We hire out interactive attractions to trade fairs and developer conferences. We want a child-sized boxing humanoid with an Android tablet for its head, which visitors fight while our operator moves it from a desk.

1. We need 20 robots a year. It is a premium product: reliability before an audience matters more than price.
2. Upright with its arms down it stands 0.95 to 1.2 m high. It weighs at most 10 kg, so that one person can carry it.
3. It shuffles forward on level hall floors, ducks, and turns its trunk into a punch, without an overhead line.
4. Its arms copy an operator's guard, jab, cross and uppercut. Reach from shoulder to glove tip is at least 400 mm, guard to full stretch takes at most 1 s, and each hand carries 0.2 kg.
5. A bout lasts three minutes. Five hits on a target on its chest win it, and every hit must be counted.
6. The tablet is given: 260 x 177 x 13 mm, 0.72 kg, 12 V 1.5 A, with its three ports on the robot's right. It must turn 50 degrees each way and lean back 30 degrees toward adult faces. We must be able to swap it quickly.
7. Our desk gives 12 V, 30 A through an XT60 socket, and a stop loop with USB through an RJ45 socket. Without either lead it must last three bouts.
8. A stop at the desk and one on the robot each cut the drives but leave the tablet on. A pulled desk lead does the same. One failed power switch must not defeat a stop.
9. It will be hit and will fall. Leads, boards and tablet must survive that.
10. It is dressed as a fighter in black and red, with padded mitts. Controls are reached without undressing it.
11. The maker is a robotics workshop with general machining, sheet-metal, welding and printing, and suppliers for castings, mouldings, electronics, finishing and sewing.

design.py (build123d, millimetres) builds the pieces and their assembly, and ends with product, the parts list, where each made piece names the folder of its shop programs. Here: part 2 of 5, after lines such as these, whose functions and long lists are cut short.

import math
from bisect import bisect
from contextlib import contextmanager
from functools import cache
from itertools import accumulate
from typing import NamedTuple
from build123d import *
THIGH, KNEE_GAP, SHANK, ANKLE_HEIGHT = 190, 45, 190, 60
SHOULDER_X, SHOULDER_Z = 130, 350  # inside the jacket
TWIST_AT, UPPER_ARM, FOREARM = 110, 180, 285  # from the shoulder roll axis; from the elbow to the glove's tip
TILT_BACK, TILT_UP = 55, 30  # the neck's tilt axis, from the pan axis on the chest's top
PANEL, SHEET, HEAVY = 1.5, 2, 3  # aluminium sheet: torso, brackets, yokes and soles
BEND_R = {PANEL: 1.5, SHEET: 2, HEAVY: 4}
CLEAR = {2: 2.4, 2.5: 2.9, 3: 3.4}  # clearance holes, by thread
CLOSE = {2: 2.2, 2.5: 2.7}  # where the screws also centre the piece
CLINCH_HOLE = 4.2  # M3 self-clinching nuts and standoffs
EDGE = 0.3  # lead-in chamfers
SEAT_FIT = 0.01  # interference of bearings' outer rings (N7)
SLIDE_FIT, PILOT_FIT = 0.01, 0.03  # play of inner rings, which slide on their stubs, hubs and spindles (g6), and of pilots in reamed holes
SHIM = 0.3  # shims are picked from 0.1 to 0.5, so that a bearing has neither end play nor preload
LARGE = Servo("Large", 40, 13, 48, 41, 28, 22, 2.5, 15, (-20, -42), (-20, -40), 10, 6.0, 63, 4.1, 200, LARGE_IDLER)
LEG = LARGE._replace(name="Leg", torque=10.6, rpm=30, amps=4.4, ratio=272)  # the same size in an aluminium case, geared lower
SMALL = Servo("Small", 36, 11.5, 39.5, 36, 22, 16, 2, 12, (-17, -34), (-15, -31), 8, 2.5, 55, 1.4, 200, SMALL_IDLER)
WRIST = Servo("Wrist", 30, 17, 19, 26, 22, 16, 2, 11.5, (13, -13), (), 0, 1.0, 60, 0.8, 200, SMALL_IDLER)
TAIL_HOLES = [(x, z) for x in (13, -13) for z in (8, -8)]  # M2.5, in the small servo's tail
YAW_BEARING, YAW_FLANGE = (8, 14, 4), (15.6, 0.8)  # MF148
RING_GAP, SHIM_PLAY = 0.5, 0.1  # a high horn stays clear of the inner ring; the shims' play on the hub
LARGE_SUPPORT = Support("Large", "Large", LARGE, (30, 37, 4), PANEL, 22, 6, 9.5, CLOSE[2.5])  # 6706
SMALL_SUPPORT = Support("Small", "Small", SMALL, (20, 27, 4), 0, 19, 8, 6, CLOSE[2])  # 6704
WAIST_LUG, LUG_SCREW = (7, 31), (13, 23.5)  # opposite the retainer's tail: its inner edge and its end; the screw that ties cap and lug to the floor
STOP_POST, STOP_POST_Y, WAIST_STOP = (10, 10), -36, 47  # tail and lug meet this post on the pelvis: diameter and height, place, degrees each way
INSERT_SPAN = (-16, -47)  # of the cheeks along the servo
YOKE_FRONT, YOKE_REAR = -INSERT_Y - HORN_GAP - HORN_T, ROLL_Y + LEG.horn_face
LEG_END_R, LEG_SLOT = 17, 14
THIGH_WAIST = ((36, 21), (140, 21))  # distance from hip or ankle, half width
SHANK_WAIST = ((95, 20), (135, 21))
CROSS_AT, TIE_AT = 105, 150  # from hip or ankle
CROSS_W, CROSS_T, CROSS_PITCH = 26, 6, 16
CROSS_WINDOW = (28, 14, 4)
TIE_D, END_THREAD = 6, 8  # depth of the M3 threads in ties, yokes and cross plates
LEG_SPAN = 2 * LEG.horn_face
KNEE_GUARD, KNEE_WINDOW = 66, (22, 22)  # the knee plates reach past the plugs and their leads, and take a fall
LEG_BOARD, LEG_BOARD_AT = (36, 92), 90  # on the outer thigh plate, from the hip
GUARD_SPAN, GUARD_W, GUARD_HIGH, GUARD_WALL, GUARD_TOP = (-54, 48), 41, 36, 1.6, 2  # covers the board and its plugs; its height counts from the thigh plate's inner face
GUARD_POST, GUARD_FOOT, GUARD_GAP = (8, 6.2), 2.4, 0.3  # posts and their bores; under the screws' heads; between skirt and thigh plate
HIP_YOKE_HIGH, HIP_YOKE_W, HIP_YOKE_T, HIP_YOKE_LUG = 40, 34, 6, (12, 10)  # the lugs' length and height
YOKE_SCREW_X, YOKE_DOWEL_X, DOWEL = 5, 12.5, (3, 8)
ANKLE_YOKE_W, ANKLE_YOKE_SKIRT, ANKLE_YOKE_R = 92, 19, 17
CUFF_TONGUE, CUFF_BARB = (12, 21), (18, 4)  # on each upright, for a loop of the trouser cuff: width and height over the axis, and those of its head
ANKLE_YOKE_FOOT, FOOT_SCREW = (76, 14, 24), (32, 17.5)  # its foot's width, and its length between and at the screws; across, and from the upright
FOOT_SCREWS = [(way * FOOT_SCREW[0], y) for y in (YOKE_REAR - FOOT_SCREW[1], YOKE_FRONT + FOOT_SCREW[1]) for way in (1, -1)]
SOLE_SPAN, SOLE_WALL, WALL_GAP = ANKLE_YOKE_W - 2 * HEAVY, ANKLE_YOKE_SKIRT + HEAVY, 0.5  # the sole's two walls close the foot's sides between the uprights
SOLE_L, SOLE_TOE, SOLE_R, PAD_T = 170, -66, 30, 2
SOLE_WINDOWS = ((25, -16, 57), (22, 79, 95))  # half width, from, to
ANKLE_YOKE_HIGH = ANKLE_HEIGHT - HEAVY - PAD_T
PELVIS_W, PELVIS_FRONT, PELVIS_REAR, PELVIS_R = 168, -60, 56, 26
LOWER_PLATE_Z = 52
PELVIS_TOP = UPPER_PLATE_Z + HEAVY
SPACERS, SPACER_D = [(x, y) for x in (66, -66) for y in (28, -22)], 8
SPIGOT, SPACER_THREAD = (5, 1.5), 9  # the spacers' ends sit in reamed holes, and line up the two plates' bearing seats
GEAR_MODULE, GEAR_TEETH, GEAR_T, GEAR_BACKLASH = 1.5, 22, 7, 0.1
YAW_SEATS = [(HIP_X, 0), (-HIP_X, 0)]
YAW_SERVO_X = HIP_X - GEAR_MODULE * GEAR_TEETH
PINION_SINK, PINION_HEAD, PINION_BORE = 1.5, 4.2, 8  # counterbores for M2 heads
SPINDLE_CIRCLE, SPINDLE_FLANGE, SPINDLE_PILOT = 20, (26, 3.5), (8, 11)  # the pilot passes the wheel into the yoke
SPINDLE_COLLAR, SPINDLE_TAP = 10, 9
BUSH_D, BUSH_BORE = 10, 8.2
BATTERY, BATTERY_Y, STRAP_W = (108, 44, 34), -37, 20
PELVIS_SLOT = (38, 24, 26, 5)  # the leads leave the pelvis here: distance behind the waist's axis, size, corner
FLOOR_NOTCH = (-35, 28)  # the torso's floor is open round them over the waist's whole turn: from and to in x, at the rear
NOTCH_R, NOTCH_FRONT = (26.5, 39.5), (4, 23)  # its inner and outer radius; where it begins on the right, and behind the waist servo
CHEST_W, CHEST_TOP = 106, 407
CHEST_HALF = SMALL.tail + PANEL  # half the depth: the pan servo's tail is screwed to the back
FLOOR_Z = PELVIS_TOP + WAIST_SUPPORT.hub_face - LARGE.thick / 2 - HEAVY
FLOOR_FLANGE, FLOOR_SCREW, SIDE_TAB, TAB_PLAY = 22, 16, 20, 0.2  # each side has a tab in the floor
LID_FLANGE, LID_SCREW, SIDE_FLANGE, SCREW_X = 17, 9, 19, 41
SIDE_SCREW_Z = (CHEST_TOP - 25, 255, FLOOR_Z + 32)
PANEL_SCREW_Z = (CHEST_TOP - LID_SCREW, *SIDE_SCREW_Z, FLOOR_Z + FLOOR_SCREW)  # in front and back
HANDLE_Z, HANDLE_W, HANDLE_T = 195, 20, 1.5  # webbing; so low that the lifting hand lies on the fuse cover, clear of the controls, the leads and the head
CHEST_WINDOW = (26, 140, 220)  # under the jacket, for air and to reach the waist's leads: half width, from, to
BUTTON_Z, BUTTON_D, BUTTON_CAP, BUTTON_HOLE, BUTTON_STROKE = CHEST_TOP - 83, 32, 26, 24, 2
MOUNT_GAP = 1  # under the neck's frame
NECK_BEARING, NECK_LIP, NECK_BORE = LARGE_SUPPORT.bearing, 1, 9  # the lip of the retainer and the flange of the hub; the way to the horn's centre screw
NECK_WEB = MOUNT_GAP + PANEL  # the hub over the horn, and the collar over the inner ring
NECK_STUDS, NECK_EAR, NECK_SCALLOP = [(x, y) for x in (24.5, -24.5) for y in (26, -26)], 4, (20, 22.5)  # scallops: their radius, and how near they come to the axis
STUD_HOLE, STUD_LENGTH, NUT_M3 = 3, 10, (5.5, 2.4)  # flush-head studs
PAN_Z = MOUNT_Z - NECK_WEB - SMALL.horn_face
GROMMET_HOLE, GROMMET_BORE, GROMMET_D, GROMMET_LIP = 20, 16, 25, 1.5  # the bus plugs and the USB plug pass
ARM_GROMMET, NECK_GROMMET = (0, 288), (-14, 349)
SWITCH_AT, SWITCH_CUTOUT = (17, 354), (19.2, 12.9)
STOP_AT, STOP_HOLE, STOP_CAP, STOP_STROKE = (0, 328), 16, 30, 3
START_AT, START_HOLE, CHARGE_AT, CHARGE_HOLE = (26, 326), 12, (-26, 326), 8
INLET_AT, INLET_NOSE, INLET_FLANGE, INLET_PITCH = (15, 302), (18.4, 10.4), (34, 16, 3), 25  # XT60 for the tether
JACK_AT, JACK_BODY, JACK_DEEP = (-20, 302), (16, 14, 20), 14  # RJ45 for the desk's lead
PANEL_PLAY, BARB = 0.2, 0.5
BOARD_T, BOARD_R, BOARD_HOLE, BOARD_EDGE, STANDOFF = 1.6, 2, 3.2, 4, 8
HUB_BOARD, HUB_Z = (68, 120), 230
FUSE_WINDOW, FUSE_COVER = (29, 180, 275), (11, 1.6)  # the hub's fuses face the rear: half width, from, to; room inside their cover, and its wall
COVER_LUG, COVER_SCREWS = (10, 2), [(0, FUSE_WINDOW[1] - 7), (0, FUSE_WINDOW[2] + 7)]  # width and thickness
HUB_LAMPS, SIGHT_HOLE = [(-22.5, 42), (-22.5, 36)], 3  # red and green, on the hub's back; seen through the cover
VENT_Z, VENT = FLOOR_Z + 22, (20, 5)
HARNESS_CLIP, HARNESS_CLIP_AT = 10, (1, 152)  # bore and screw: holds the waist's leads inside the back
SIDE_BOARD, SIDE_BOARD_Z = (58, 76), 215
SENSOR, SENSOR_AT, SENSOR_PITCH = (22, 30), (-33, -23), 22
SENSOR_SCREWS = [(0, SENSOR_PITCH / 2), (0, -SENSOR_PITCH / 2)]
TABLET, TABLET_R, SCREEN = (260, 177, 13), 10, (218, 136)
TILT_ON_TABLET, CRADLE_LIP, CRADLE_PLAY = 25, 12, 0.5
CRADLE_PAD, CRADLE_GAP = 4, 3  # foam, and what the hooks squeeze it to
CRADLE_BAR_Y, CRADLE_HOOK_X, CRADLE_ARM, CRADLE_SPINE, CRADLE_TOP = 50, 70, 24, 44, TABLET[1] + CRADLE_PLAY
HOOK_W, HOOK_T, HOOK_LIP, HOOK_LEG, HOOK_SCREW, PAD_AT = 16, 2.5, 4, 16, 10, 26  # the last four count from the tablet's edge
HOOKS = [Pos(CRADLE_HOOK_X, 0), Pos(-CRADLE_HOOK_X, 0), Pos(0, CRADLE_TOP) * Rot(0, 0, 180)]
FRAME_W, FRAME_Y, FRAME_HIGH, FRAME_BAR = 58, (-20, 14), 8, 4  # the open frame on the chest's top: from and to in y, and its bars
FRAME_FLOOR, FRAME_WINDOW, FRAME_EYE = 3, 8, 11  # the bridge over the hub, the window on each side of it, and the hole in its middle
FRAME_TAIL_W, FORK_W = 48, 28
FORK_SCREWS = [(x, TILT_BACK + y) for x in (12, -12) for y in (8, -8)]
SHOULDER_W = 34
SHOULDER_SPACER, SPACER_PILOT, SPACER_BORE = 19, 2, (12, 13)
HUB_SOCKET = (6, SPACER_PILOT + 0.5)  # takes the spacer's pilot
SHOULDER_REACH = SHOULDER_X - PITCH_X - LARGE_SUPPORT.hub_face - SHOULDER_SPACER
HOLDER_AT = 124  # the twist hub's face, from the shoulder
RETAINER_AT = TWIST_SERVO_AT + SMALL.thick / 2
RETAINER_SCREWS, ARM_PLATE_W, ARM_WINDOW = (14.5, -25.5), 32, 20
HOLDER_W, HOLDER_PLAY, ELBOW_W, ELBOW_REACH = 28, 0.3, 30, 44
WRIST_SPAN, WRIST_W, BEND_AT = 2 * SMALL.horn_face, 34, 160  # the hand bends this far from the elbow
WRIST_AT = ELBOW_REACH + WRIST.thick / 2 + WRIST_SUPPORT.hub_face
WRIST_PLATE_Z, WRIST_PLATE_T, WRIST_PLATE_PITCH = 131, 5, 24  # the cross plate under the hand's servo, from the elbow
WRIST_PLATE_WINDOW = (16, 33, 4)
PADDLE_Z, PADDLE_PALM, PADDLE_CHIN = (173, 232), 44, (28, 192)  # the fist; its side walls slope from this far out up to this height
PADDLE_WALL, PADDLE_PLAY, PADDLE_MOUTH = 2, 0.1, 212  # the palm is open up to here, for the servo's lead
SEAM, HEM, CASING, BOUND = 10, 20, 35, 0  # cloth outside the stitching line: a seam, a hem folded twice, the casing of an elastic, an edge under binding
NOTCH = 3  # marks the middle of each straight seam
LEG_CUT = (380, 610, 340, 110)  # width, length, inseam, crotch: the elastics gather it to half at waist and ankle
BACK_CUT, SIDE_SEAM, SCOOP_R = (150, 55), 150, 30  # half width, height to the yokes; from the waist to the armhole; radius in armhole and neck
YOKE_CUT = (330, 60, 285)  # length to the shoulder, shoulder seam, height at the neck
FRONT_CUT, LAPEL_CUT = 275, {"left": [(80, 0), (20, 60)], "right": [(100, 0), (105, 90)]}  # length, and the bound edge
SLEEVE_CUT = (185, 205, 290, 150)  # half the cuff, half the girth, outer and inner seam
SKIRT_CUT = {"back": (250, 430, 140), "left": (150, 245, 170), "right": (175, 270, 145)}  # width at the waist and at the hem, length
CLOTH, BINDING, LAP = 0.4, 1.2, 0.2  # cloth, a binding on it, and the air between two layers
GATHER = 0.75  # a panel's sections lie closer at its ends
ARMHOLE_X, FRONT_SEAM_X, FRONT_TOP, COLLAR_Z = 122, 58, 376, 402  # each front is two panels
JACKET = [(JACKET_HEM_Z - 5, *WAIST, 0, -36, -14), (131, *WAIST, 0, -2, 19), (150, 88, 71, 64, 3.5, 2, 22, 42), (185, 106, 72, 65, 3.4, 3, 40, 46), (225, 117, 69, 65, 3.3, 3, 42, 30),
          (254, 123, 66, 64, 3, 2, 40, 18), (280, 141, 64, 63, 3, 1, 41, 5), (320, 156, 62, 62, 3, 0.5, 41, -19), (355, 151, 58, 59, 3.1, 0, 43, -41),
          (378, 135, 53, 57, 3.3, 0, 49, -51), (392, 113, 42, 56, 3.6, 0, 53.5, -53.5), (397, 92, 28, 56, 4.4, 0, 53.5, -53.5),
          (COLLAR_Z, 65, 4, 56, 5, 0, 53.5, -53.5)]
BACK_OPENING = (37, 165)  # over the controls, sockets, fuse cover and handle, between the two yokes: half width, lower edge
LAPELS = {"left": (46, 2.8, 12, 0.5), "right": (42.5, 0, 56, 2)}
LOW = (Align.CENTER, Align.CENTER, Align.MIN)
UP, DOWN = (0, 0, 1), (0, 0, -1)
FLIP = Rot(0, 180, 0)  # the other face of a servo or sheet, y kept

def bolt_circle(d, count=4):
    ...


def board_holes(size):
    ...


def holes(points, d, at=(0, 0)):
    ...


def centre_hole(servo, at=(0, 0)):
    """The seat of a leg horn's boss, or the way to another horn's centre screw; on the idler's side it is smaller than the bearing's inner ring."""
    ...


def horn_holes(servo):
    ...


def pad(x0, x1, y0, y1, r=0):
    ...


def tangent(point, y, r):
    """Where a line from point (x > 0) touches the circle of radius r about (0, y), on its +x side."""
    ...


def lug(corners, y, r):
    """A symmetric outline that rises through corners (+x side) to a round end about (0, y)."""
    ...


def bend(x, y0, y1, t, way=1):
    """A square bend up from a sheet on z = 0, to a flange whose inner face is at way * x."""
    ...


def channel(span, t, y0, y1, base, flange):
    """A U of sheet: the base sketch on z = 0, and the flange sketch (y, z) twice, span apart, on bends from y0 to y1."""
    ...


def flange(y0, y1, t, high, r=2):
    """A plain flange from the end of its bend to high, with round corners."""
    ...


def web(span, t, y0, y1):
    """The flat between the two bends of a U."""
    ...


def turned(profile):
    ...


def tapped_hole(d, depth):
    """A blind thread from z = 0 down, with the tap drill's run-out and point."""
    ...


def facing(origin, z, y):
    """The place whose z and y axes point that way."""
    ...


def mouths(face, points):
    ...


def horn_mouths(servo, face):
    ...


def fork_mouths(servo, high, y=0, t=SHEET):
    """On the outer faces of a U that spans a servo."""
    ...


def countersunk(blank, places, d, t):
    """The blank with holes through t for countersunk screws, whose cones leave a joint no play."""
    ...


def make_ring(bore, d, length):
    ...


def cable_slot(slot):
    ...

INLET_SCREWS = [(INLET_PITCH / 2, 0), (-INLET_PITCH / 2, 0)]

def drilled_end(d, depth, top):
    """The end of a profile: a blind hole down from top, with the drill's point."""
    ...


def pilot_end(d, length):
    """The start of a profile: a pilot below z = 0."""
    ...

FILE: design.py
def leg_plate_blank(length, waist, standoffs=()):
    """From the hip or ankle axis at the origin to the knee axis on +y."""
    corners = [(half, y) for y, half in waist]
    side = [tangent(corners[0], 0, LEG_END_R), *corners, tangent(corners[-1], length, LEG_END_R)]
    other = [(-x, y) for x, y in side[::-1]]
    with BuildPart() as p:
        with BuildSketch():
            with BuildLine():
                Polyline(*side)
                ThreePointArc(side[-1], (0, length + LEG_END_R), other[0])
                Polyline(*other)
                ThreePointArc(other[-1], (0, -LEG_END_R), side[0])
            make_face()
            for y in (0, length):
                add(centre_hole(LEG, (0, y)), mode=Mode.SUBTRACT)
            add(holes(LEG_SCREWS, CLEAR[3]), mode=Mode.SUBTRACT)
            if standoffs:
                add(holes(standoffs, CLINCH_HOLE, (0, LEG_BOARD_AT)), mode=Mode.SUBTRACT)
            for y0, y1 in ((28, CROSS_AT - 12), (CROSS_AT + 12, TIE_AT - 10)):
                with Locations((0, (y0 + y1) / 2)):
                    SlotOverall(y1 - y0, LEG_SLOT, rotation=90, mode=Mode.SUBTRACT)
        extrude(amount=SHEET)
    return p.part


LEG_SCREWS = [(CROSS_PITCH / 2, CROSS_AT), (-CROSS_PITCH / 2, CROSS_AT), (0, TIE_AT)]


def leg_plate_mouths(length):
    return [at for y in (0, length) for at in horn_mouths(LEG, Pos(0, y, SHEET))]


def thigh_blank():
    return leg_plate_blank(THIGH, THIGH_WAIST, board_holes(LEG_BOARD))


def shank_blank():
    return leg_plate_blank(SHANK, SHANK_WAIST)


def make_thigh_plate():
    return countersunk(thigh_blank(), leg_plate_mouths(THIGH), LEG.screw, SHEET)


def make_shank_plate():
    return countersunk(shank_blank(), leg_plate_mouths(SHANK), LEG.screw, SHEET)


def make_leg_guard():
    """Its posts stand on the board over the standoffs, under the board's own screws; a blow bears its skirt onto the thigh plate. The leads leave at both ends."""
    (y0, y1), half, wall, (post, bore), face = GUARD_SPAN, GUARD_W / 2, GUARD_WALL, GUARD_POST, STANDOFF + BOARD_T
    screws, ceiling = board_holes(LEG_BOARD), GUARD_HIGH - GUARD_TOP
    with BuildPart() as p:
        extrude(Plane.XY.offset(SHEET + GUARD_GAP) * pad(-half, half, y0, y1, 3), amount=GUARD_HIGH - SHEET - GUARD_GAP)
        chamfer(p.edges().group_by(Axis.Z)[-1], 1)
        extrude(pad(wall - half, half - wall, y0 + wall, y1 - wall, 1.5), amount=ceiling, mode=Mode.SUBTRACT)
        extrude(pad(post / 2 - screws[0][0], screws[0][0] - post / 2, y0 - 1, y1 + 1), amount=ceiling, mode=Mode.SUBTRACT)
        with BuildSketch(Plane.XY.offset(face)):
            add(holes(screws, post))
            for x, y in screws:
                add(pad(x, math.copysign(half - wall / 2, x), y - wall, y + wall))
        extrude(amount=ceiling - face)
        with Locations(*[(x, y, GUARD_HIGH) for x, y in screws]):
            CounterBoreHole(CLEAR[3] / 2, bore / 2, GUARD_HIGH - face - GUARD_FOOT, GUARD_HIGH - face)
    return p.part


def cross_outline():
    return pad(-LEG_SPAN / 2, LEG_SPAN / 2, -CROSS_W / 2, CROSS_W / 2)


def cross_window():
    w, h, r = CROSS_WINDOW
    return pad(-w / 2, w / 2, -h / 2, h / 2, r)


def cross_holes():
    return [facing((way * LEG_SPAN / 2, y, CROSS_T / 2), (way, 0, 0), (0, 1, 0)) for way in (1, -1) for y in (CROSS_PITCH / 2, -CROSS_PITCH / 2)]


def make_cross_plate():
    with BuildPart() as p:
        extrude(cross_outline() - cross_window(), amount=CROSS_T)
        with Locations(*cross_holes()):
            add(tapped_hole(3, END_THREAD), mode=Mode.SUBTRACT)
    return p.part


def make_leg_tie():
    """A round bar with an M3 thread in each end."""
    with BuildPart() as p:
        Cylinder(TIE_D / 2, LEG_SPAN, align=LOW)
        chamfer(p.edges().filter_by(GeomType.CIRCLE), EDGE)
        with Locations(Pos(0, 0, LEG_SPAN), Rot(180, 0, 0)):
            add(tapped_hole(3, END_THREAD), mode=Mode.SUBTRACT)
    return p.part


def make_knee_plate():
    """The two knee servos lie side by side along x, their tails toward -y."""
    half, middle, (w, h) = (KNEE_GAP + LEG.width) / 2, sum(LEG.face_y) / 2, KNEE_WINDOW
    with BuildPart() as p:
        with BuildSketch() as s:
            add(pad(-half, half, -KNEE_GUARD, INSERT_SPAN[0] + 1))
            fillet(s.vertices().group_by(Axis.Y)[0], 12)
            fillet(s.vertices().group_by(Axis.Y)[-1], 3)
            for x in (KNEE_GAP / 2, -KNEE_GAP / 2):
                add(holes(LEG.face_holes, CLEAR[2.5], (x, 0)), mode=Mode.SUBTRACT)
                add(pad(x - w / 2, x + w / 2, middle - h / 2, middle + h / 2, 6), mode=Mode.SUBTRACT)
                add(pad(x - w / 2, x + w / 2, 7 - KNEE_GUARD, -LEG.tail, 5), mode=Mode.SUBTRACT)
        extrude(amount=SHEET)
    return p.part


def hip_yoke_outline():
    return pad(-HIP_YOKE_W / 2, HIP_YOKE_W / 2, YOKE_FRONT, YOKE_REAR)


def hip_yoke_ends(x):
    """The mouths of a pair of holes in each lug."""
    return [facing((k * x, y, HIP_YOKE_LUG[1] / 2), (0, way, 0), UP) for y, way in ((YOKE_REAR, 1), (YOKE_FRONT, -1)) for k in (1, -1)]


SPINDLE_MOUTHS = mouths(Pos(0, 0, HIP_YOKE_T), bolt_circle(SPINDLE_CIRCLE))
DOWEL_SEAT = (DOWEL[0] - SEAT_FIT, DOWEL[1] - HEAVY + 1.5)


def make_hip_yoke():
    """The bridge over the hip block, which carries the roll moment in torsion; z = 0 lies on the yaw wheel, the spindle at the origin."""
    half, (lug_length, high) = HIP_YOKE_W / 2, HIP_YOKE_LUG
    seat = turned([(0, 0), *drilled_end(*DOWEL_SEAT, 0)])
    with BuildPart() as p:
        extrude(hip_yoke_outline() - holes([(0, 0)], SPINDLE_PILOT[0]), amount=high, dir=UP)
        extrude(Plane.XY.offset(HIP_YOKE_T) * pad(-half, half, YOKE_FRONT + lug_length, YOKE_REAR - lug_length), amount=high, mode=Mode.SUBTRACT)
        with Locations(*hip_yoke_ends(YOKE_SCREW_X)):
            add(tapped_hole(3, END_THREAD), mode=Mode.SUBTRACT)
        with Locations(*hip_yoke_ends(YOKE_DOWEL_X)):
            add(seat, mode=Mode.SUBTRACT)
    return countersunk(p.part, SPINDLE_MOUTHS, 3, HIP_YOKE_T)


ARM_SCREWS, ARM_DOWELS = ([(way * x, HIP_YOKE_LUG[1] / 2 - HIP_YOKE_HIGH) for way in (1, -1)] for x in (YOKE_SCREW_X, YOKE_DOWEL_X))
HIP_ARM_MOUTHS = horn_mouths(LEG, Pos(0, 0, HEAVY))


def hip_arm_blank():
    """Hangs from the bridge's end to the roll axis at the origin."""
    with BuildPart() as p:
        with BuildSketch():
            add(lug([(HIP_YOKE_W / 2, -HIP_YOKE_HIGH)], 0, HIP_YOKE_W / 2))
            add(centre_hole(LEG) + holes(ARM_SCREWS, CLEAR[3]) + holes(ARM_DOWELS, DOWEL[0] + PILOT_FIT), mode=Mode.SUBTRACT)
        extrude(amount=HEAVY, dir=UP)
    return p.part


def make_hip_yoke_arm():
    return countersunk(hip_arm_blank(), HIP_ARM_MOUTHS, LEG.screw, HEAVY)


ANKLE_AXIS = facing((HEAVY, 0, ANKLE_YOKE_HIGH), (1, 0, 0), UP)


def ankle_yoke_blank(pilot=True):
    """An angle, its upright's inner face at x = 0; two face each other on a sole, and the front one is the foot's bright toe plate."""
    (wide, short, long), (y, x) = ANKLE_YOKE_FOOT, FOOT_SCREW
    half, side = wide / 2, ANKLE_YOKE_W / 2
    neck, head, top = CUFF_TONGUE[0] / 2, CUFF_BARB[0] / 2, ANKLE_YOKE_HIGH + CUFF_TONGUE[1]
    arm = lug([(side, HEAVY + BEND_R[HEAVY]), (side, ANKLE_YOKE_SKIRT)], ANKLE_YOKE_HIGH, ANKLE_YOKE_R)
    arm += [pad(-neck, neck, ANKLE_YOKE_HIGH, top), pad(-head, head, top, top + CUFF_BARB[1], 1.5)]
    with BuildPart() as p:
        with BuildSketch():
            add(pad(-long, -BEND_R[HEAVY], -half, half))
            add(pad(-2 * long, -short, half - 2 * y, 2 * y - half, 3), mode=Mode.SUBTRACT)
            add(holes([(-x, y), (-x, -y)], CLEAR[3]), mode=Mode.SUBTRACT)
        extrude(amount=HEAVY)
        add(bend(0, -half, half, HEAVY))
        extrude(Plane.YZ * (arm - centre_hole(LEG, (0, ANKLE_YOKE_HIGH)) if pilot else arm), amount=HEAVY, dir=(1, 0, 0))
    return p.part


def make_ankle_yoke():
    return countersunk(ankle_yoke_blank(), horn_mouths(LEG, ANKLE_AXIS), LEG.screw, HEAVY)


def sole_outline():
    half = SOLE_SPAN / 2 - BEND_R[HEAVY]
    with BuildSketch() as s:
        add(pad(-half, half, SOLE_TOE, SOLE_TOE + SOLE_L, SOLE_R))
        for wide, y0, y1 in SOLE_WINDOWS:
            add(pad(-wide, wide, y0, y1, 7), mode=Mode.SUBTRACT)
    return s.sketch


def make_sole():
    """A tray with a round toe and heel; with the two uprights its walls make a block of the foot."""
    y0, y1 = YOKE_FRONT + WALL_GAP, YOKE_REAR - WALL_GAP
    return channel(SOLE_SPAN, HEAVY, y0, y1, sole_outline() - holes(FOOT_SCREWS, 3), flange(y0, y1, HEAVY, SOLE_WALL))  # M3


def make_sole_pad():
    with BuildPart() as p:
        extrude(sole_outline() - holes(FOOT_SCREWS, 5), amount=PAD_T)
    return p.part


# ================================================================ pelvis
def gear_outline():
    """20 degree involute teeth, one of them centred on +x."""
    pitch, angle = GEAR_MODULE * GEAR_TEETH / 2, math.radians(20)
    base, tip, root = pitch * math.cos(angle), pitch + GEAR_MODULE, pitch - 1.25 * GEAR_MODULE
    involute = lambda a: math.tan(a) - a
    half = lambda r: (math.pi * GEAR_MODULE / 2 - GEAR_BACKLASH) / (2 * pitch) + involute(angle) - involute(math.acos(min(base / r, 1)))
    at = lambda r, a: (r * math.cos(a), r * math.sin(a))
    step = 2 * math.pi / GEAR_TEETH
    with BuildSketch() as s:
        with BuildLine():
            for k in range(GEAR_TEETH):
                for way in (-1, 1):
                    Line(at(root, k * step + way * half(base)), at(base, k * step + way * half(base)))
                    ThreePointArc(*[at(r, k * step + way * half(r)) for r in (base, pitch, tip)])
                ThreePointArc(*[at(tip, k * step + way * half(tip)) for way in (-1, 0, 1)])
                ThreePointArc(*[at(root, k * step + a) for a in (half(base), step / 2, step - half(base))])
        make_face()
    return s.sketch


def make_yaw_wheel():
    """Clamped between the hip yoke and the spindle's flange."""
    with BuildPart() as p:
        extrude(gear_outline() - holes(bolt_circle(SPINDLE_CIRCLE), CLEAR[3]) - holes([(0, 0)], SPINDLE_PILOT[0]), amount=GEAR_T, dir=(0, 0, 1))
    return p.part


def make_yaw_pinion():
    """z = 0 lies on the servo's horn."""
    with BuildPart() as p:
        extrude(gear_outline() - holes([(0, 0)], PINION_BORE), amount=GEAR_T, dir=(0, 0, 1))
        with Locations(*[(x, y, GEAR_T) for x, y in bolt_circle(SMALL.circle)]):
            CounterBoreHole(CLOSE[2] / 2, PINION_HEAD / 2, PINION_SINK)
    return p.part


SPINDLE_Z = HIP_YOKE_HIGH + GEAR_T
SPINDLE_SEAT = LOWER_PLATE_Z - YAW_FLANGE[1] - SPINDLE_Z
BUSH_LENGTH = PELVIS_TOP - LOWER_PLATE_Z + 2 * (YAW_FLANGE[1] - YAW_BEARING[2]) - SHIM
SPINDLE_TOP = SPINDLE_SEAT + BUSH_LENGTH + SHIM + 2 * YAW_BEARING[2] - 0.4  # short of the upper bearing, so that the screw clamps both inner rings


def spindle_profile():
    """z = 0 lies on the wheel."""
    pilot, rim, t, r = (SPINDLE_PILOT[0] - PILOT_FIT) / 2, SPINDLE_FLANGE[0] / 2, SPINDLE_FLANGE[1], (YAW_BEARING[0] - SLIDE_FIT) / 2
    return [(0, -SPINDLE_PILOT[1]), (pilot - EDGE, -SPINDLE_PILOT[1]), (pilot, EDGE - SPINDLE_PILOT[1]), (pilot, 0), (rim, 0), (rim, t), (SPINDLE_COLLAR / 2, t),
            (SPINDLE_COLLAR / 2, SPINDLE_SEAT), (r, SPINDLE_SEAT), (r, SPINDLE_TOP - EDGE), (r - EDGE, SPINDLE_TOP), (0, SPINDLE_TOP)]


def make_yaw_spindle():
    with BuildPart() as p:
        add(turned(spindle_profile()))
        extrude(holes(bolt_circle(SPINDLE_CIRCLE), 3), amount=SPINDLE_FLANGE[1], mode=Mode.SUBTRACT)  # M3
        with Locations((0, 0, SPINDLE_TOP)):
            add(tapped_hole(5, SPINDLE_TAP), mode=Mode.SUBTRACT)
    return p.part


def make_yaw_bush():
    return make_ring(BUSH_BORE, BUSH_D, BUSH_LENGTH)


def pelvis_outline():
    return pad(-PELVIS_W / 2, PELVIS_W / 2, PELVIS_FRONT, PELVIS_REAR, PELVIS_R)


YAW_SCREWS = [(way * YAW_SERVO_X + x, -y) for way in (1, -1) for x, y in SMALL.face_holes]


def pelvis_plate():
    """What both plates share: bearing seats, the spigots' holes, the yaw servos' screws and the cable way."""
    return pelvis_outline() - holes(YAW_SEATS, YAW_BEARING[1] - SEAT_FIT) - holes(SPACERS, SPIGOT[0]) - holes(YAW_SCREWS, CLEAR[2.5]) - cable_slot(PELVIS_SLOT)


def make_lower_pelvis_plate():
    with BuildPart() as p:
        with BuildSketch():
            add(pelvis_plate())
            add(holes(bolt_circle(LARGE.circle), 6.5), mode=Mode.SUBTRACT)  # for the key to the waist's screws
            for way in (1, -1):
                add(holes([(way * YAW_SERVO_X, 0)], SMALL.horn + 2), mode=Mode.SUBTRACT)
                add(pad(way * 18, way * 48, BATTERY_Y - 14, BATTERY_Y + 14, 5), mode=Mode.SUBTRACT)
            rear = BATTERY_Y + BATTERY[1] / 2
            add(pad(-STRAP_W / 2 - 1, STRAP_W / 2 + 1, rear, rear + 2), mode=Mode.SUBTRACT)
            add(pad(-STRAP_W / 2 - 1, STRAP_W / 2 + 1, PELVIS_FRONT, rear - BATTERY[1]), mode=Mode.SUBTRACT)
        extrude(amount=SHEET)
    return p.part


WAIST_MOUTHS, POST_MOUTHS = horn_mouths(LARGE, FLIP), mouths(FLIP, [(0, STOP_POST_Y)])


def upper_plate_blank():
    """Both yaw servos are screwed to it beside the waist's hub, and make a box of the two plates."""
    with BuildPart() as p:
        with BuildSketch():
            add(pelvis_plate())
            for way in (1, -1):
                add(holes([(way * YAW_SERVO_X, 0)], 8), mode=Mode.SUBTRACT)
                add(pad(way * 9, way * 58, BATTERY_Y - 17, BATTERY_Y + 9, 8), mode=Mode.SUBTRACT)
        extrude(amount=HEAVY)
    return p.part


def make_upper_pelvis_plate():
    return countersunk(countersunk(upper_plate_blank(), WAIST_MOUTHS, LARGE.screw, HEAVY), POST_MOUTHS, 3, HEAVY)


def make_spacer():
    low = [*pilot_end(SPIGOT[0] - PILOT_FIT, SPIGOT[1]), (SPACER_D / 2 - EDGE, 0), (SPACER_D / 2, EDGE)]
    with BuildPart() as p:
        add(turned([*low, *[(r, SMALL.thick - z) for r, z in low[::-1]]]))
        with Locations(Pos(0, 0, SMALL.thick + SPIGOT[1]), Pos(0, 0, -SPIGOT[1]) * FLIP):
            add(tapped_hole(3, SPACER_THREAD), mode=Mode.SUBTRACT)
    return p.part


# ================================================================ torso
INNER_SPAN, FLOOR_SPAN = (2 * (CHEST_HALF - PANEL - t) for t in (PANEL, HEAVY))  # between the flanges that the front and back lie on

def make_chest_top():
    """The rear flange is two tabs, with the pan servo between them."""
    half, gap, flat = CHEST_W / 2, SMALL.width / 2 + 4, INNER_SPAN / 2 - BEND_R[PANEL]
    nuts = holes([(SCREW_X, LID_SCREW), (-SCREW_X, LID_SCREW)], CLINCH_HOLE)
    with BuildPart() as p:
        with BuildSketch():
            add(web(INNER_SPAN, PANEL, -half, half))
            add(pad(flat - 1, CHEST_HALF, -gap, gap), mode=Mode.SUBTRACT)
            add(pad(0, CHEST_HALF - PANEL, 2 - gap, gap - 2))
            Circle(LARGE_SUPPORT.lip / 2, mode=Mode.SUBTRACT)
            add(holes([(y, x) for x, y in NECK_STUDS], STUD_HOLE), mode=Mode.SUBTRACT)
        extrude(amount=PANEL)
        for way, y0, y1 in ((-1, -half, half), (1, -half, -gap), (1, gap, half)):
            add(bend(INNER_SPAN / 2, y0, y1, PANEL, way))
            extrude(Plane.YZ.offset(way * INNER_SPAN / 2) * (flange(y0, y1, PANEL, LID_FLANGE) - nuts), amount=PANEL, dir=(way, 0, 0))
    return p.part


def floor_notch():
    """In the robot's plan: an arc round the waist's retainer and servo, open to the rear."""
    (x0, x1), (inner, outer), (right, left) = FLOOR_NOTCH, NOTCH_R, NOTCH_FRONT
    with BuildSketch() as s:
        Circle(outer)
        add(pad(-outer, 0, right, outer), mode=Mode.INTERSECT)
        add(pad(x0, 0, right, 2 * CHEST_HALF))
        add(pad(0, x1, left, 2 * CHEST_HALF))
        Circle(inner, mode=Mode.SUBTRACT)
        fillet(s.vertices().filter_by(lambda v: 0 < v.Y < CHEST_HALF and abs(v.X) > 1 and (abs(v.X - x0) > 0.01 or v.Y > right + 1)), 2)
    return s.sketch


FLOOR_TAPPED = [(-LUG_SCREW[0], LUG_SCREW[1])]  # M2.5


def make_torso_floor():
    """x runs fore and aft; the waist servo's tail points to -y here, to the robot's left. The rear flange is two tabs."""
    half, tab = CHEST_W / 2, (SIDE_TAB + TAB_PLAY) / 2
    nuts = holes([(SCREW_X, FLOOR_SCREW), (-SCREW_X, FLOOR_SCREW)], CLINCH_HOLE)
    with BuildPart() as p:
        with BuildSketch():
            add(web(FLOOR_SPAN, HEAVY, -half, half))
            Circle(LARGE.horn / 2 + 1, mode=Mode.SUBTRACT)
            add(holes(LARGE.face_holes, CLEAR[2.5]), mode=Mode.SUBTRACT)
            add(holes(FLOOR_TAPPED, 2.5), mode=Mode.SUBTRACT)
            add(Rot(0, 0, -90) * floor_notch(), mode=Mode.SUBTRACT)
            add(holes(SENSOR_SCREWS, CLINCH_HOLE, (SENSOR_AT[1], -SENSOR_AT[0])), mode=Mode.SUBTRACT)
            for way in (1, -1):
                add(pad(-tab, tab, way * (half - PANEL), way * half), mode=Mode.SUBTRACT)
        extrude(amount=HEAVY)
        for way, y0, y1 in ((-1, -half, half), (1, -half, -FLOOR_NOTCH[1]), (1, -FLOOR_NOTCH[0], half)):
            add(bend(FLOOR_SPAN / 2, y0, y1, HEAVY, way))
            extrude(Plane.YZ.offset(way * FLOOR_SPAN / 2) * (flange(y0, y1, HEAVY, FLOOR_FLANGE) - nuts), amount=HEAVY, dir=(way, 0, 0))
    return p.part


def make_torso_side():
    """x runs fore and aft, y is the height over the hips."""
    y0, y1, half = FLOOR_Z + FLOOR_FLANGE + 0.5, CHEST_TOP - LID_FLANGE - 0.5, INNER_SPAN / 2 - BEND_R[PANEL] - 1
    foot = FLOOR_SPAN / 2 - BEND_R[HEAVY] - 1
    with BuildSketch() as s:
        add(web(INNER_SPAN, PANEL, y0, y1))
        add(pad(-half, half, y1, CHEST_TOP - PANEL))
        add(pad(-foot, foot, FLOOR_Z + HEAVY, y0))
        add(pad(-SIDE_TAB / 2, SIDE_TAB / 2, FLOOR_Z, y0))
        add(holes([(0, SHOULDER_Z)], LARGE.horn + 2), mode=Mode.SUBTRACT)
        add(holes(LARGE.face_holes, CLEAR[2.5], (0, SHOULDER_Z)), mode=Mode.SUBTRACT)
        add(holes([ARM_GROMMET], GROMMET_HOLE), mode=Mode.SUBTRACT)
        add(holes(board_holes(SIDE_BOARD), CLINCH_HOLE, (0, SIDE_BOARD_Z)), mode=Mode.SUBTRACT)
        add(pad(-19, 19, SIDE_BOARD_Z - 40, SIDE_BOARD_Z + 53, 8), mode=Mode.SUBTRACT)
        add(pad(-19, 19, FLOOR_Z + 12, FLOOR_Z + 61, 8), mode=Mode.SUBTRACT)  # for the waist servo's plugs
    lip = flange(y0, y1, PANEL, SIDE_FLANGE) - holes([(z, CHEST_W / 2 - SCREW_X) for z in (*SIDE_SCREW_Z, HANDLE_Z)], CLINCH_HOLE)
    return channel(INNER_SPAN, PANEL, y0, y1, s.sketch, lip)


def torso_panel(heights):
    return pad(-CHEST_W / 2, CHEST_W / 2, FLOOR_Z, CHEST_TOP, 2) - holes([(way * SCREW_X, z) for z in heights for way in (1, -1)], CLEAR[3])


def make_chest_front():
    with BuildPart() as p:
        half, z0, z1 = CHEST_WINDOW
        extrude(torso_panel(PANEL_SCREW_Z) - holes([(0, BUTTON_Z)], BUTTON_HOLE + 0.3) - pad(-half, half, z0, z1, 8), amount=PANEL)
    return p.part


def make_torso_back():
    """Drawn as seen from inside the torso's front: x and y are the robot's x and height."""
    with BuildPart() as p:
        with BuildSketch():
            add(torso_panel((*PANEL_SCREW_Z, HANDLE_Z)))
            add(holes(TAIL_HOLES, CLEAR[3], (0, PAN_Z)), mode=Mode.SUBTRACT)  # wide, so that the pan servo finds its place under the hub
            add(pad(-8, 8, PAN_Z - 12, PAN_Z + 12, 3), mode=Mode.SUBTRACT)  # for the pan servo's plugs
            add(holes([NECK_GROMMET], GROMMET_HOLE), mode=Mode.SUBTRACT)
            with Locations(SWITCH_AT):
                Rectangle(*SWITCH_CUTOUT, mode=Mode.SUBTRACT)
            for at, size in ((INLET_AT, INLET_NOSE), (JACK_AT, JACK_BODY)):
                with Locations(at):
                    Rectangle(size[0] + PANEL_PLAY, size[1] + PANEL_PLAY, mode=Mode.SUBTRACT)
            for at, d in ((STOP_AT, STOP_HOLE), (START_AT, START_HOLE), (CHARGE_AT, CHARGE_HOLE)):
                add(holes([at], d + PANEL_PLAY), mode=Mode.SUBTRACT)
            add(holes(INLET_SCREWS, CLEAR[3], INLET_AT), mode=Mode.SUBTRACT)
            add(holes(board_holes(HUB_BOARD), CLINCH_HOLE, (0, HUB_Z)), mode=Mode.SUBTRACT)
            add(fuse_window(), mode=Mode.SUBTRACT)
            add(holes([*COVER_SCREWS, HARNESS_CLIP_AT], CLINCH_HOLE), mode=Mode.SUBTRACT)
            for k in range(-2, 3):  # vents
                with Locations((10 * k, VENT_Z)):
                    SlotOverall(*VENT, rotation=90, mode=Mode.SUBTRACT)
        extrude(amount=PANEL)
    return p.part


def fuse_window(more=0):
    half, z0, z1 = FUSE_WINDOW
    return pad(-half - more, half + more, z0 - more, z1 + more, 3 + more)


def make_fuse_cover():
    """z = 0 is the back's outer face; it comes off between the handle's legs."""
    (room, wall), (wide, t) = FUSE_COVER, COVER_LUG
    with BuildPart() as p:
        extrude(fuse_window(wall), amount=room + wall)
        chamfer(p.edges().group_by(Axis.Z)[-1], 1)
        extrude(pad(-wide / 2, wide / 2, COVER_SCREWS[0][1] - wide / 2, COVER_SCREWS[1][1] + wide / 2, 3) - holes(COVER_SCREWS, CLEAR[3]), amount=t)
        extrude(fuse_window(), amount=room, mode=Mode.SUBTRACT)
        extrude(holes([(-x, y) for x, y in HUB_LAMPS], SIGHT_HOLE, (0, HUB_Z)), amount=room + wall, mode=Mode.SUBTRACT)
    return p.part


def make_board(size):
    with BuildPart() as p:
        extrude(pad(-size[0] / 2, size[0] / 2, -size[1] / 2, size[1] / 2, BOARD_R) - holes(board_holes(size), BOARD_HOLE), amount=BOARD_T)
    return p.part


def make_power_hub():
    return make_board(HUB_BOARD)


def make_leg_board():
    return make_board(LEG_BOARD)


def make_motion_board():
    return make_board(SIDE_BOARD)


def make_bridge_board():
    return make_board(SIDE_BOARD)


# ================================================================ neck and head
TILT_HIGH = TILT_UP - MOUNT_GAP - FRAME_FLOOR


def neck_retainer_outline():
    """Four ears for the studs."""
    (x, y), (r, near) = NECK_STUDS[0], NECK_SCALLOP
    with BuildSketch() as s:
        add(pad(-x - NECK_EAR, x + NECK_EAR, -y - NECK_EAR, y + NECK_EAR, NECK_EAR))
        with PolarLocations(near + r, 4):
            Circle(r, mode=Mode.SUBTRACT)
    return s.sketch


NECK_RETAINER_T = NECK_BEARING[2] + NECK_LIP


def make_neck_retainer():
    """Drawn up under the chest's top, which shuts the outer ring in against the lip."""
    seat = LARGE_SUPPORT.seat / 2
    with BuildPart() as p:
        extrude(neck_retainer_outline() - holes(NECK_STUDS, CLEAR[3]), amount=NECK_RETAINER_T, dir=UP)
        with Locations((0, 0, NECK_RETAINER_T)):
            CounterBoreHole(LARGE_SUPPORT.lip / 2, seat, NECK_BEARING[2])
        chamfer([e for e in p.edges().group_by(Axis.Z)[-1].filter_by(GeomType.CIRCLE) if abs(e.radius - seat) < 0.01], EDGE)
    return p.part


def neck_hub_profile():
    """A cup that is piloted on the horn's rim; z = 0 lies on the horn's face, level with the top of the bearing."""
    cup, r, rim, low = (SMALL.horn + PILOT_FIT) / 2, (NECK_BEARING[0] - SLIDE_FIT) / 2, LARGE_SUPPORT.rim, -NECK_RETAINER_T
    return [(NECK_BORE / 2, 0), (cup, 0), (cup, low + EDGE), (cup + EDGE, low), (rim, low), (rim, -NECK_BEARING[2]), (r, -NECK_BEARING[2]),
            (r, NECK_WEB - EDGE), (r - EDGE, NECK_WEB), (NECK_BORE / 2, NECK_WEB)]


def make_neck_hub():
    with BuildPart() as p:
        add(turned(neck_hub_profile()))
        extrude(holes(bolt_circle(SMALL.circle), CLOSE[2]), amount=NECK_WEB, mode=Mode.SUBTRACT)
    return p.part


def make_neck_collar():
    """The neck's frame clamps the inner ring through it."""
    return make_ring(NECK_BEARING[0] + SHIM_PLAY, 2 * LARGE_SUPPORT.rim, NECK_WEB)


def frame_outline():
    """The frame, and its tail that runs back under the tablet."""
    with BuildSketch() as s:
        add(pad(-FRAME_W / 2, FRAME_W / 2, *FRAME_Y))
        Polygon(*[(k * x, y) for k in (1, -1) for x, y in ((FRAME_W / 2, FRAME_Y[1]), (FRAME_TAIL_W / 2, TILT_BACK + FORK_W / 2))[::k]], align=None)
        fillet(s.vertices().filter_by(lambda v: abs(v.Y - FRAME_Y[1]) > 1), 3)
    return s.sketch


def frame_opening():
    half = FRAME_W / 2 - FRAME_BAR
    return pad(-half, half, FRAME_Y[0] + FRAME_BAR, FRAME_Y[1] - FRAME_BAR, 3.5)


def frame_windows():
    half = FRAME_W / 2 - FRAME_BAR
    return [pad(k * half, k * (half - FRAME_WINDOW), FRAME_Y[0] + FRAME_BAR, FRAME_Y[1] - FRAME_BAR, 3.5) for k in (1, -1)]


def make_neck_frame():
    """Four raised bars round a bridge that is screwed to the neck's hub; the tail carries the tilt servo's fork."""
    with BuildPart() as p:
        extrude(frame_outline(), amount=FRAME_HIGH, dir=UP)
        with BuildSketch(Plane.XY.offset(FRAME_FLOOR)):
            add(frame_opening())
            add(pad(-FRAME_W, FRAME_W, FRAME_Y[1], 2 * TILT_BACK))
        extrude(amount=FRAME_HIGH, mode=Mode.SUBTRACT)
        with BuildSketch():
            add(frame_windows())
            Circle(FRAME_EYE / 2)
            add(holes(bolt_circle(SMALL.circle), CLEAR[2]))
            add(holes(FORK_SCREWS, 2.5))  # M2.5
        extrude(amount=FRAME_FLOOR, mode=Mode.SUBTRACT)
    return p.part


def neck_fork_blank():
    """Spans the tilt servo."""
    span, half = 2 * SMALL.horn_face, FORK_W / 2
    y0, y1 = TILT_BACK - half, TILT_BACK + half
    arm = Pos(TILT_BACK, 0) * (lug([(half, HEAVY + BEND_R[HEAVY])], TILT_HIGH, half) - centre_hole(SMALL, (0, TILT_HIGH)))
    return channel(span, HEAVY, y0, y1, web(span, HEAVY, y0, y1), arm)


NECK_MOUTHS, FORK_FEET = fork_mouths(SMALL, TILT_HIGH, TILT_BACK, HEAVY), mouths(Pos(0, 0, HEAVY), FORK_SCREWS)


def make_neck_fork():
    return countersunk(countersunk(neck_fork_blank(), NECK_MOUTHS, SMALL.screw, HEAVY), FORK_FEET, 2.5, HEAVY)


def make_cradle():
    """A cross behind the tablet, with a lip at each side and three arms for the hooks; y = 0 is the tablet's lower edge."""
    w, half = TABLET[0] + 2 * CRADLE_PLAY, CRADLE_ARM / 2
    y0, y1 = CRADLE_BAR_Y - half, CRADLE_BAR_Y + half
    with BuildSketch() as s:
        add(web(w, SHEET, y0, y1))
        add(pad(-CRADLE_SPINE / 2, CRADLE_SPINE / 2, TILT_ON_TABLET - 12, y1 + 20, 4))
        add(pad(-half, half, y1, CRADLE_TOP, 3))
        for way in (1, -1):
            add(pad(way * CRADLE_HOOK_X - half, way * CRADLE_HOOK_X + half, 0, CRADLE_BAR_Y, 3))
        add(holes([(x, TILT_ON_TABLET - y) for y, x in SMALL.side_holes], CLEAR[2.5]), mode=Mode.SUBTRACT)
        add(holes(under_hooks(HOOK_SCREW), CLINCH_HOLE), mode=Mode.SUBTRACT)
    return channel(w, SHEET, y0, y1, s.sketch, flange(y0, y1, SHEET, CRADLE_LIP))


def under_hooks(inward):
    return [tuple((at * Pos(0, inward)).position)[:2] for at in HOOKS]


def make_tablet_hook():
    """Reaches from behind the cradle round the tablet's edge, at y = 0, onto its black bezel."""
    face = SHEET + CRADLE_GAP + TABLET[2]
    with BuildPart() as p:
        with BuildSketch(Plane.YZ):
            add(pad(-HOOK_T, HOOK_LIP, -HOOK_T, face + HOOK_T, 1.5))
            add(pad(0, HOOK_LEG, -HOOK_T, 0))
            Polygon((0, 0), (HOOK_LIP, 0), (HOOK_LIP, face + 0.6), (HOOK_LIP - 1, face), (0, face), align=None, mode=Mode.SUBTRACT)
        extrude(amount=HOOK_W / 2, both=True)
        extrude(holes([(0, HOOK_SCREW)], CLEAR[3]), amount=-HOOK_T, mode=Mode.SUBTRACT)
    return p.part


def make_cradle_pad():
    with BuildPart() as p:
        extrude(pad(-11, 11, -11, 11, 3), amount=CRADLE_PAD)
    return p.part


# ================================================================ arm
def shoulder_spacer_profile():
    """z = 0 lies on the hub, whose socket takes the pilot."""
    r, top = LARGE_SUPPORT.rim, SHOULDER_SPACER
    return [*pilot_end(HUB_SOCKET[0] - 0.1, SPACER_PILOT), (r, 0), (r, top - EDGE), (r - EDGE, top), *drilled_end(*SPACER_BORE, top)]


def make_shoulder_spacer():
    with BuildPart() as p:
        add(turned(shoulder_spacer_profile()))
        extrude(holes(bolt_circle(LARGE.circle), LARGE_SUPPORT.hole), amount=SHOULDER_SPACER, mode=Mode.SUBTRACT)
    return p.part


def shoulder_bracket_blank():
    """On the pitch spacer; it spans the roll servo."""
    span, half = 2 * LARGE.horn_face, SHOULDER_W / 2
    arm = lug([(half, SHEET + BEND_R[SHEET])], SHOULDER_REACH, half) - centre_hole(LARGE, (0, SHOULDER_REACH)) - holes([(0, 19)], 14)
    return channel(span, SHEET, -half, half, web(span, SHEET, -half, half) - horn_holes(LARGE), arm)


SHOULDER_MOUTHS = fork_mouths(LARGE, SHOULDER_REACH)


def make_shoulder_bracket():
    return countersunk(shoulder_bracket_blank(), SHOULDER_MOUTHS, LARGE.screw, SHEET)


def make_upper_arm_plate():
    """Joins the roll servo's side to the twist retainer's edge; y runs down the arm from the shoulder, x to the rear."""
    half, top, end = ARM_PLATE_W / 2, -LARGE.side_y[0] - 6, RETAINER_AT + SMALL_SUPPORT.thick
    front, rear = (-y - math.copysign(4.5, y) for y in RETAINER_SCREWS)
    with BuildPart() as p:
        with BuildSketch() as s:
            Polygon((-half, top), (half, top), (half, LARGE.tail), (rear, end - 20), (rear, end), (front, end), (front, end - 20), (-half, LARGE.tail), align=None)
            fillet(s.vertices(), 3)
            add(holes([(z, -y) for y, z in LARGE.side_holes], CLEAR[2.5]), mode=Mode.SUBTRACT)
            add(holes([(-y, RETAINER_AT + SMALL_SUPPORT.thick / 2) for y in RETAINER_SCREWS], CLEAR[3]), mode=Mode.SUBTRACT)
            with Locations((2, (LARGE.tail + RETAINER_AT) / 2)):
                SlotOverall(RETAINER_AT - LARGE.tail - 8, ARM_WINDOW, rotation=90, mode=Mode.SUBTRACT)
        extrude(amount=SHEET)
    return p.part


def elbow_holder_blank():
    """On the twist hub; it holds the elbow servo by its sides, and its screws close the play."""
    span, half, reach = SMALL.width + HOLDER_PLAY, HOLDER_W / 2, UPPER_ARM - HOLDER_AT
    side = flange(-half, half, SHEET, reach + SMALL.side_y[0] + 5, 3) - holes([(z, reach + y) for y, z in SMALL.side_holes], CLEAR[2.5])
    return channel(span, SHEET, -half, half, web(span, SHEET, -half, half) - centre_hole(SMALL), side)


HOLDER_MOUTHS = horn_mouths(SMALL, Pos(0, 0, SHEET))


def make_elbow_holder():
    return countersunk(elbow_holder_blank(), HOLDER_MOUTHS, SMALL.screw, SHEET)


def elbow_bracket_blank():
    """Spans the elbow servo; the wrist servo stands on it, with its stub in the middle hole."""
    span, half = 2 * SMALL.horn_face, ELBOW_W / 2
    arm = lug([(half, SHEET + BEND_R[SHEET])], ELBOW_REACH, half) - centre_hole(SMALL, (0, ELBOW_REACH))
    base = web(span, SHEET, -half, half) - holes([(y, x) for x, y in WRIST.face_holes], CLEAR[2.5]) - holes([(0, 0)], WRIST.idler[0] + 0.3)
    return channel(span, SHEET, -half, half, base, arm)


ELBOW_MOUTHS = fork_mouths(SMALL, ELBOW_REACH)


def make_elbow_bracket():
    return countersunk(elbow_bracket_blank(), ELBOW_MOUTHS, SMALL.screw, SHEET)


WRIST_PLATE_SCREWS = [(way * WRIST_PLATE_PITCH / 2, WRIST_PLATE_Z + WRIST_PLATE_T / 2) for way in (1, -1)]
CHEEK_FEET = [(x, y) for x, y in bolt_circle(WRIST.circle) if x > 0]
CHEEK_MOUTHS = mouths(Pos(0, 0, SHEET), CHEEK_FEET) + fork_mouths(SMALL, BEND_AT - WRIST_AT)[:4]


def wrist_cheek_blank():
    """An angle; two stand foot to foot on the wrist's hub, with the hand's servo between them."""
    half, inner, high = WRIST_W / 2, WRIST_SPAN / 2, BEND_AT - WRIST_AT
    side = lug([(half, SHEET + BEND_R[SHEET])], high, half) - centre_hole(SMALL, (0, high)) - holes(WRIST_PLATE_SCREWS, CLEAR[2.5], (0, -WRIST_AT))
    with BuildPart() as p:
        extrude(pad(0.2, inner - BEND_R[SHEET], -half, half), amount=SHEET)
        add(bend(inner, -half, half, SHEET))
        extrude(Plane.YZ.offset(inner) * side, amount=SHEET, dir=(1, 0, 0))
    return p.part


def make_wrist_cheek():
    return countersunk(wrist_cheek_blank(), CHEEK_MOUTHS, SMALL.screw, SHEET)


def wrist_plate_outline():
    return pad(-WRIST_W / 2, WRIST_W / 2, -WRIST_SPAN / 2, WRIST_SPAN / 2)


def wrist_plate_window():
    w, h, r = WRIST_PLATE_WINDOW
    return pad(-w / 2, w / 2, -h / 2, h / 2, r)


def wrist_plate_holes():
    return [facing((x, way * WRIST_SPAN / 2, WRIST_PLATE_T / 2), (0, way, 0), UP) for way in (1, -1) for x, _ in WRIST_PLATE_SCREWS]


def make_wrist_plate():
    """Ties the two cheeks together under the hand's servo."""
    with BuildPart() as p:
        extrude(wrist_plate_outline() - wrist_plate_window(), amount=WRIST_PLATE_T)
        with Locations(*wrist_plate_holes()):
            add(tapped_hole(2.5, END_THREAD), mode=Mode.SUBTRACT)
    return p.part


PADDLE_HALF = SMALL.thick / 2 + PADDLE_PLAY + PADDLE_WALL


def make_paddle():
    """The fist, a hood over the tail of the hand's servo that is screwed to both its faces: x points to the palm, z counts from the elbow."""
    (z0, z1), (chin_x, chin_z), back, wall = PADDLE_Z, PADDLE_CHIN, -SMALL.width / 2, PADDLE_WALL
    inner = PADDLE_HALF - wall
    with BuildPart() as p:
        with BuildSketch(Plane.XZ) as s:
            Polygon((back, z0), (chin_x, z0), (PADDLE_PALM, chin_z), (PADDLE_PALM, z1), (back, z1), align=None)
            fillet(s.vertices().filter_by(lambda v: v.X > 0), 8)
        extrude(amount=PADDLE_HALF, both=True)
        with BuildSketch(Plane.XZ):
            add(pad(back + wall, PADDLE_PALM - wall, z0, z1 - wall, 6))
            add(pad(back, PADDLE_PALM, z0, BEND_AT + SMALL.tail + 1))
            add(pad(0, PADDLE_PALM, z0, PADDLE_MOUTH))
        extrude(amount=inner, both=True, mode=Mode.SUBTRACT)
        extrude(Plane.XZ * holes([(x, BEND_AT - y) for x, y in SMALL.face_holes], CLEAR[2.5]), amount=PADDLE_HALF, both=True, mode=Mode.SUBTRACT)
    return p.part


# ================================================================ gloves and costume
def smooth(rows, count, gather=0):
    """Rows on curves that pass through the given ones and never overshoot them; gather (0 to 1) sets them closer at both ends."""
    steps = [math.hypot(b[0] - a[0], max(abs(v - u) for u, v in zip(a[1:], b[1:]))) for a, b in zip(rows, rows[1:])]
    rates = [[(v - u) / h for u, v in zip(a, b)] for a, b, h in zip(rows, rows[1:], steps)]
    slopes = [rates[0], *([2 * p * q / (p + q) if p * q > 0 else 0 for p, q in zip(a, b)] for a, b in zip(rates, rates[1:])), rates[-1]]
    run, out = [0, *accumulate(steps)], []
    for share in (i / (count - 1) for i in range(count)):
        s = run[-1] * (share - gather * math.sin(2 * math.pi * share) / (2 * math.pi))
        k = min(bisect(run, s), len(steps)) - 1
        t, h = (s - run[k]) / steps[k], steps[k]
        out.append([(1 + 2 * t) * (1 - t) ** 2 * a + t * (1 - t) ** 2 * h * p + t * t * (3 - 2 * t) * b + t * t * (t - 1) * h * q
                    for a, b, p, q in zip(rows[k], rows[k + 1], slopes[k], slopes[k + 1])])
    return out


def arch(a, b, rise, fullness, count):
    """Evenly spaced points on half a superellipse from a to b; fullness 2 is an ellipse, 6 nearly square."""
    turns = [k * math.pi / 200 for k in range(201)]
    fine = [(-math.copysign(abs(math.cos(t)) ** (2 / fullness), math.cos(t)), math.sin(t) ** (2 / fullness) if 0 < k < 200 else 0) for k, t in enumerate(turns)]
    wide, high = (b - a).length / 2, rise.length
    run = [0, *accumulate(math.hypot((q[0] - p[0]) * wide, (q[1] - p[1]) * high) for p, q in zip(fine, fine[1:]))]
    out = []
    for s in (run[-1] * i / (count - 1) for i in range(count)):
        k = min(bisect(run, s), 200) - 1
        u, v = (p + (q - p) * (s - run[k]) / (run[k + 1] - run[k]) for p, q in zip(fine[k], fine[k + 1]))
        out.append((a + b) / 2 + (b - a) * (u / 2) + rise * v)
    return out


class Panel(NamedTuple):
    """A panel of cloth as it hangs: sections of its inner face, and at each point the step to its outer face."""
    points: list
    steps: list
    up: Vector

    def layer(self, i, depth):
        return [p + step * depth for p, step in zip(self.points[i], self.steps[i])]


def spline(points):
    return Edge.make_spline(points, parameters=list(range(len(points))))


def folded(line, up, folds, across, along):
    """A section with about so many uneven waves across it; along is their phase."""
    last = len(line) - 1
    wave = lambda turn: 0.65 * math.sin(turn + along) + 0.35 * math.sin(1.6 * turn - 0.7 * along + 1)
    flat = lambda j: (line[j + 1] - line[j - 1]).normalized().cross(up).length if 0 < j < last else 0
    return [p + up * (folds * math.sqrt(flat(j)) * wave(2 * math.pi * across * j / last)) for j, p in enumerate(line)]


def panel(points, up, free_edge=False):
    """The sections begin and end square to their seams, unless they begin at a free edge."""
    steps, last = [], len(points[0]) - 1
    for i, line in enumerate(points):
        chord = up.cross((line[-1] - line[0]).cross(up)).normalized()
        steps.append([])
        for j in range(last + 1):
            way = -up if j == last else up if j == 0 and not free_edge else (line[j + 1] - line[max(j - 1, 0)]).normalized()
            out = up * way.dot(chord) - chord * way.dot(up)
            normal = way.cross(points[min(i + 1, len(points) - 1)][j] - points[max(i - 1, 0)][j]).normalized()
            steps[-1].append(out / max(abs(normal.dot(out)), 0.2))
    return Panel(points, steps, up)


def hang(rows, section, up, waves=(4, 1), size=(20, 29), gather=GATHER):
    """section(row) gives the two seam points, the depth, the fullness and the folds' depth; waves: folds across and along the panel."""
    up, points = Vector(up), []
    for i, row in enumerate(smooth(rows, size[0], gather)):
        a, b, depth, fullness, folds = section(row)
        points.append(folded(arch(Vector(a), Vector(b), up * depth, fullness, size[1]), up, folds, waves[0], 2 * math.pi * waves[1] * i / size[0]))
    return panel(points, up)


def cloth(panel, inner=0, outer=CLOTH):
    """The panel as a thin solid; or a layer that lies on it."""
    wires = []
    for i in range(len(panel.points)):
        a, b = panel.layer(i, inner), panel.layer(i, outer)
        wires.append(Wire([spline(b), Edge.make_line(b[-1], a[-1]), spline(a[::-1]), Edge.make_line(a[0], b[0])]))
    with BuildPart() as p:
        add(Solid.make_loft(wires))
    return p.part


def hoop(front, back):
    """A closed outline from two arches between the same points."""
    return Wire([spline(front), spline(back[::-1])])


def leg_pattern():
    """A pattern lists its corners on the stitching line, anticlockwise, each with the allowance of the edge that follows, and a hollow one with its radius."""
    wide, long, inseam, crotch = LEG_CUT
    return [(0, 0, CASING), (wide, 0, SEAM), (wide, inseam, SEAM), (wide - crotch, inseam, SEAM, crotch - SEAM), (wide - crotch, long, CASING), (0, long, SEAM)]


def back_pattern():
    (half, high), gap = BACK_CUT, BACK_OPENING[0]
    return [(-half, 0, SEAM), (half, 0, SEAM), *[(x, high, SEAM) for x in (half, gap, -gap, -half)]]


def yoke_pattern():
    (long, shoulder, neck), side = YOKE_CUT, SIDE_SEAM - BACK_CUT[1]
    foot, wide = BACK_CUT[0] - BACK_OPENING[0], ARMHOLE_X - BACK_OPENING[0]
    return [(0, 0, SEAM), (foot, 0, SEAM), (foot, side, SEAM), (wide, side, SEAM, SCOOP_R), (wide, long, SEAM), (wide - shoulder, long, BOUND),
            (wide - shoulder, neck, BOUND, SCOOP_R), (0, neck, HEM)]


def side_front_pattern():
    (long, shoulder, _), foot = YOKE_CUT, BACK_CUT[0] - FRONT_SEAM_X
    return [(0, 0, HEM), (foot, 0, SEAM), (foot, SIDE_SEAM, SEAM), (shoulder, SIDE_SEAM, SEAM, SCOOP_R), (shoulder, long + BACK_CUT[1], SEAM),
            (0, long + BACK_CUT[1], BOUND), (0, FRONT_CUT, SEAM)]


def front_pattern(side):
    return [(0, 0, HEM), *[(x, y, BOUND) for x, y in LAPEL_CUT[side]], (SEAM, FRONT_CUT, BOUND), (0, FRONT_CUT, SEAM)]


def sleeve_pattern():
    cuff, wide, outer, inner = SLEEVE_CUT
    return [(0, 0, BOUND), (cuff, 0, SEAM), (wide, inner, SEAM), (0, outer, SEAM)]


def skirt_pattern(part):
    """The back is sewn to a flap on each side; a flap's free edge is bound."""
    waist, hem, long = SKIRT_CUT[part]
    if part == "back":
        return [(-hem / 2, 0, HEM), (hem / 2, 0, SEAM), (waist / 2, long, SEAM), (-waist / 2, long, SEAM)]
    return [(0, 0, HEM), (hem, 0, SEAM), (waist, long, SEAM), (0, long, BOUND)]


def cloth_blank(pattern, mirrored=False):
    """The panel as it is cut, with its allowances and notches; the warp runs along y."""
    points, corners, rounds, notches = [Vector(*c[:2]) for c in pattern], [], [], []
    out = [(b - a).normalized().cross(Vector(UP)) for a, b in zip(points, points[1:] + points[:1])]
    for k, (at, (_, _, more, *radius)) in enumerate(zip(points, pattern)):
        before, turn, after = pattern[k - 1][2], out[k - 1].cross(out[k]).Z, (k + 1) % len(points)
        if abs(turn) > 0.01:
            corners.append(at + (out[k] * before - out[k - 1] * more).cross(Vector(UP)) / turn)
            rounds += [(corners[-1], r - more) for r in radius]
        if more == SEAM and not radius and len(pattern[after]) == 3 and (points[after] - at).length > HEM:
            notches.append(Plane((at + points[after]) / 2 + out[k] * more, x_dir=out[k], z_dir=UP).location)
    with BuildPart() as p:
        with BuildSketch() as s:
            Polygon(*corners, align=None)
            for at, r in rounds:
                fillet(s.vertices().sort_by_distance(at)[0], r)
            with Locations(*notches):
                RegularPolygon(NOTCH, 4, mode=Mode.SUBTRACT)
            if mirrored:
                mirror(about=Plane.YZ, mode=Mode.REPLACE)
        extrude(amount=CLOTH, dir=UP)
    return p.part


@cache
def jacket_back():
    return hang(JACKET, lambda r: ((-r[1], 0, r[0]), (r[1], 0, r[0]), *r[3:6]), (0, 1, 0), (4, 0.6), (44, 37))


def lapel_frame(side):
    """The lapel's edge lies on its y = 0."""
    depth, lean, *_ = LAPELS[side]
    return Pos(0, -depth, FRONT_TOP) * Rot(-lean, 0, 0)
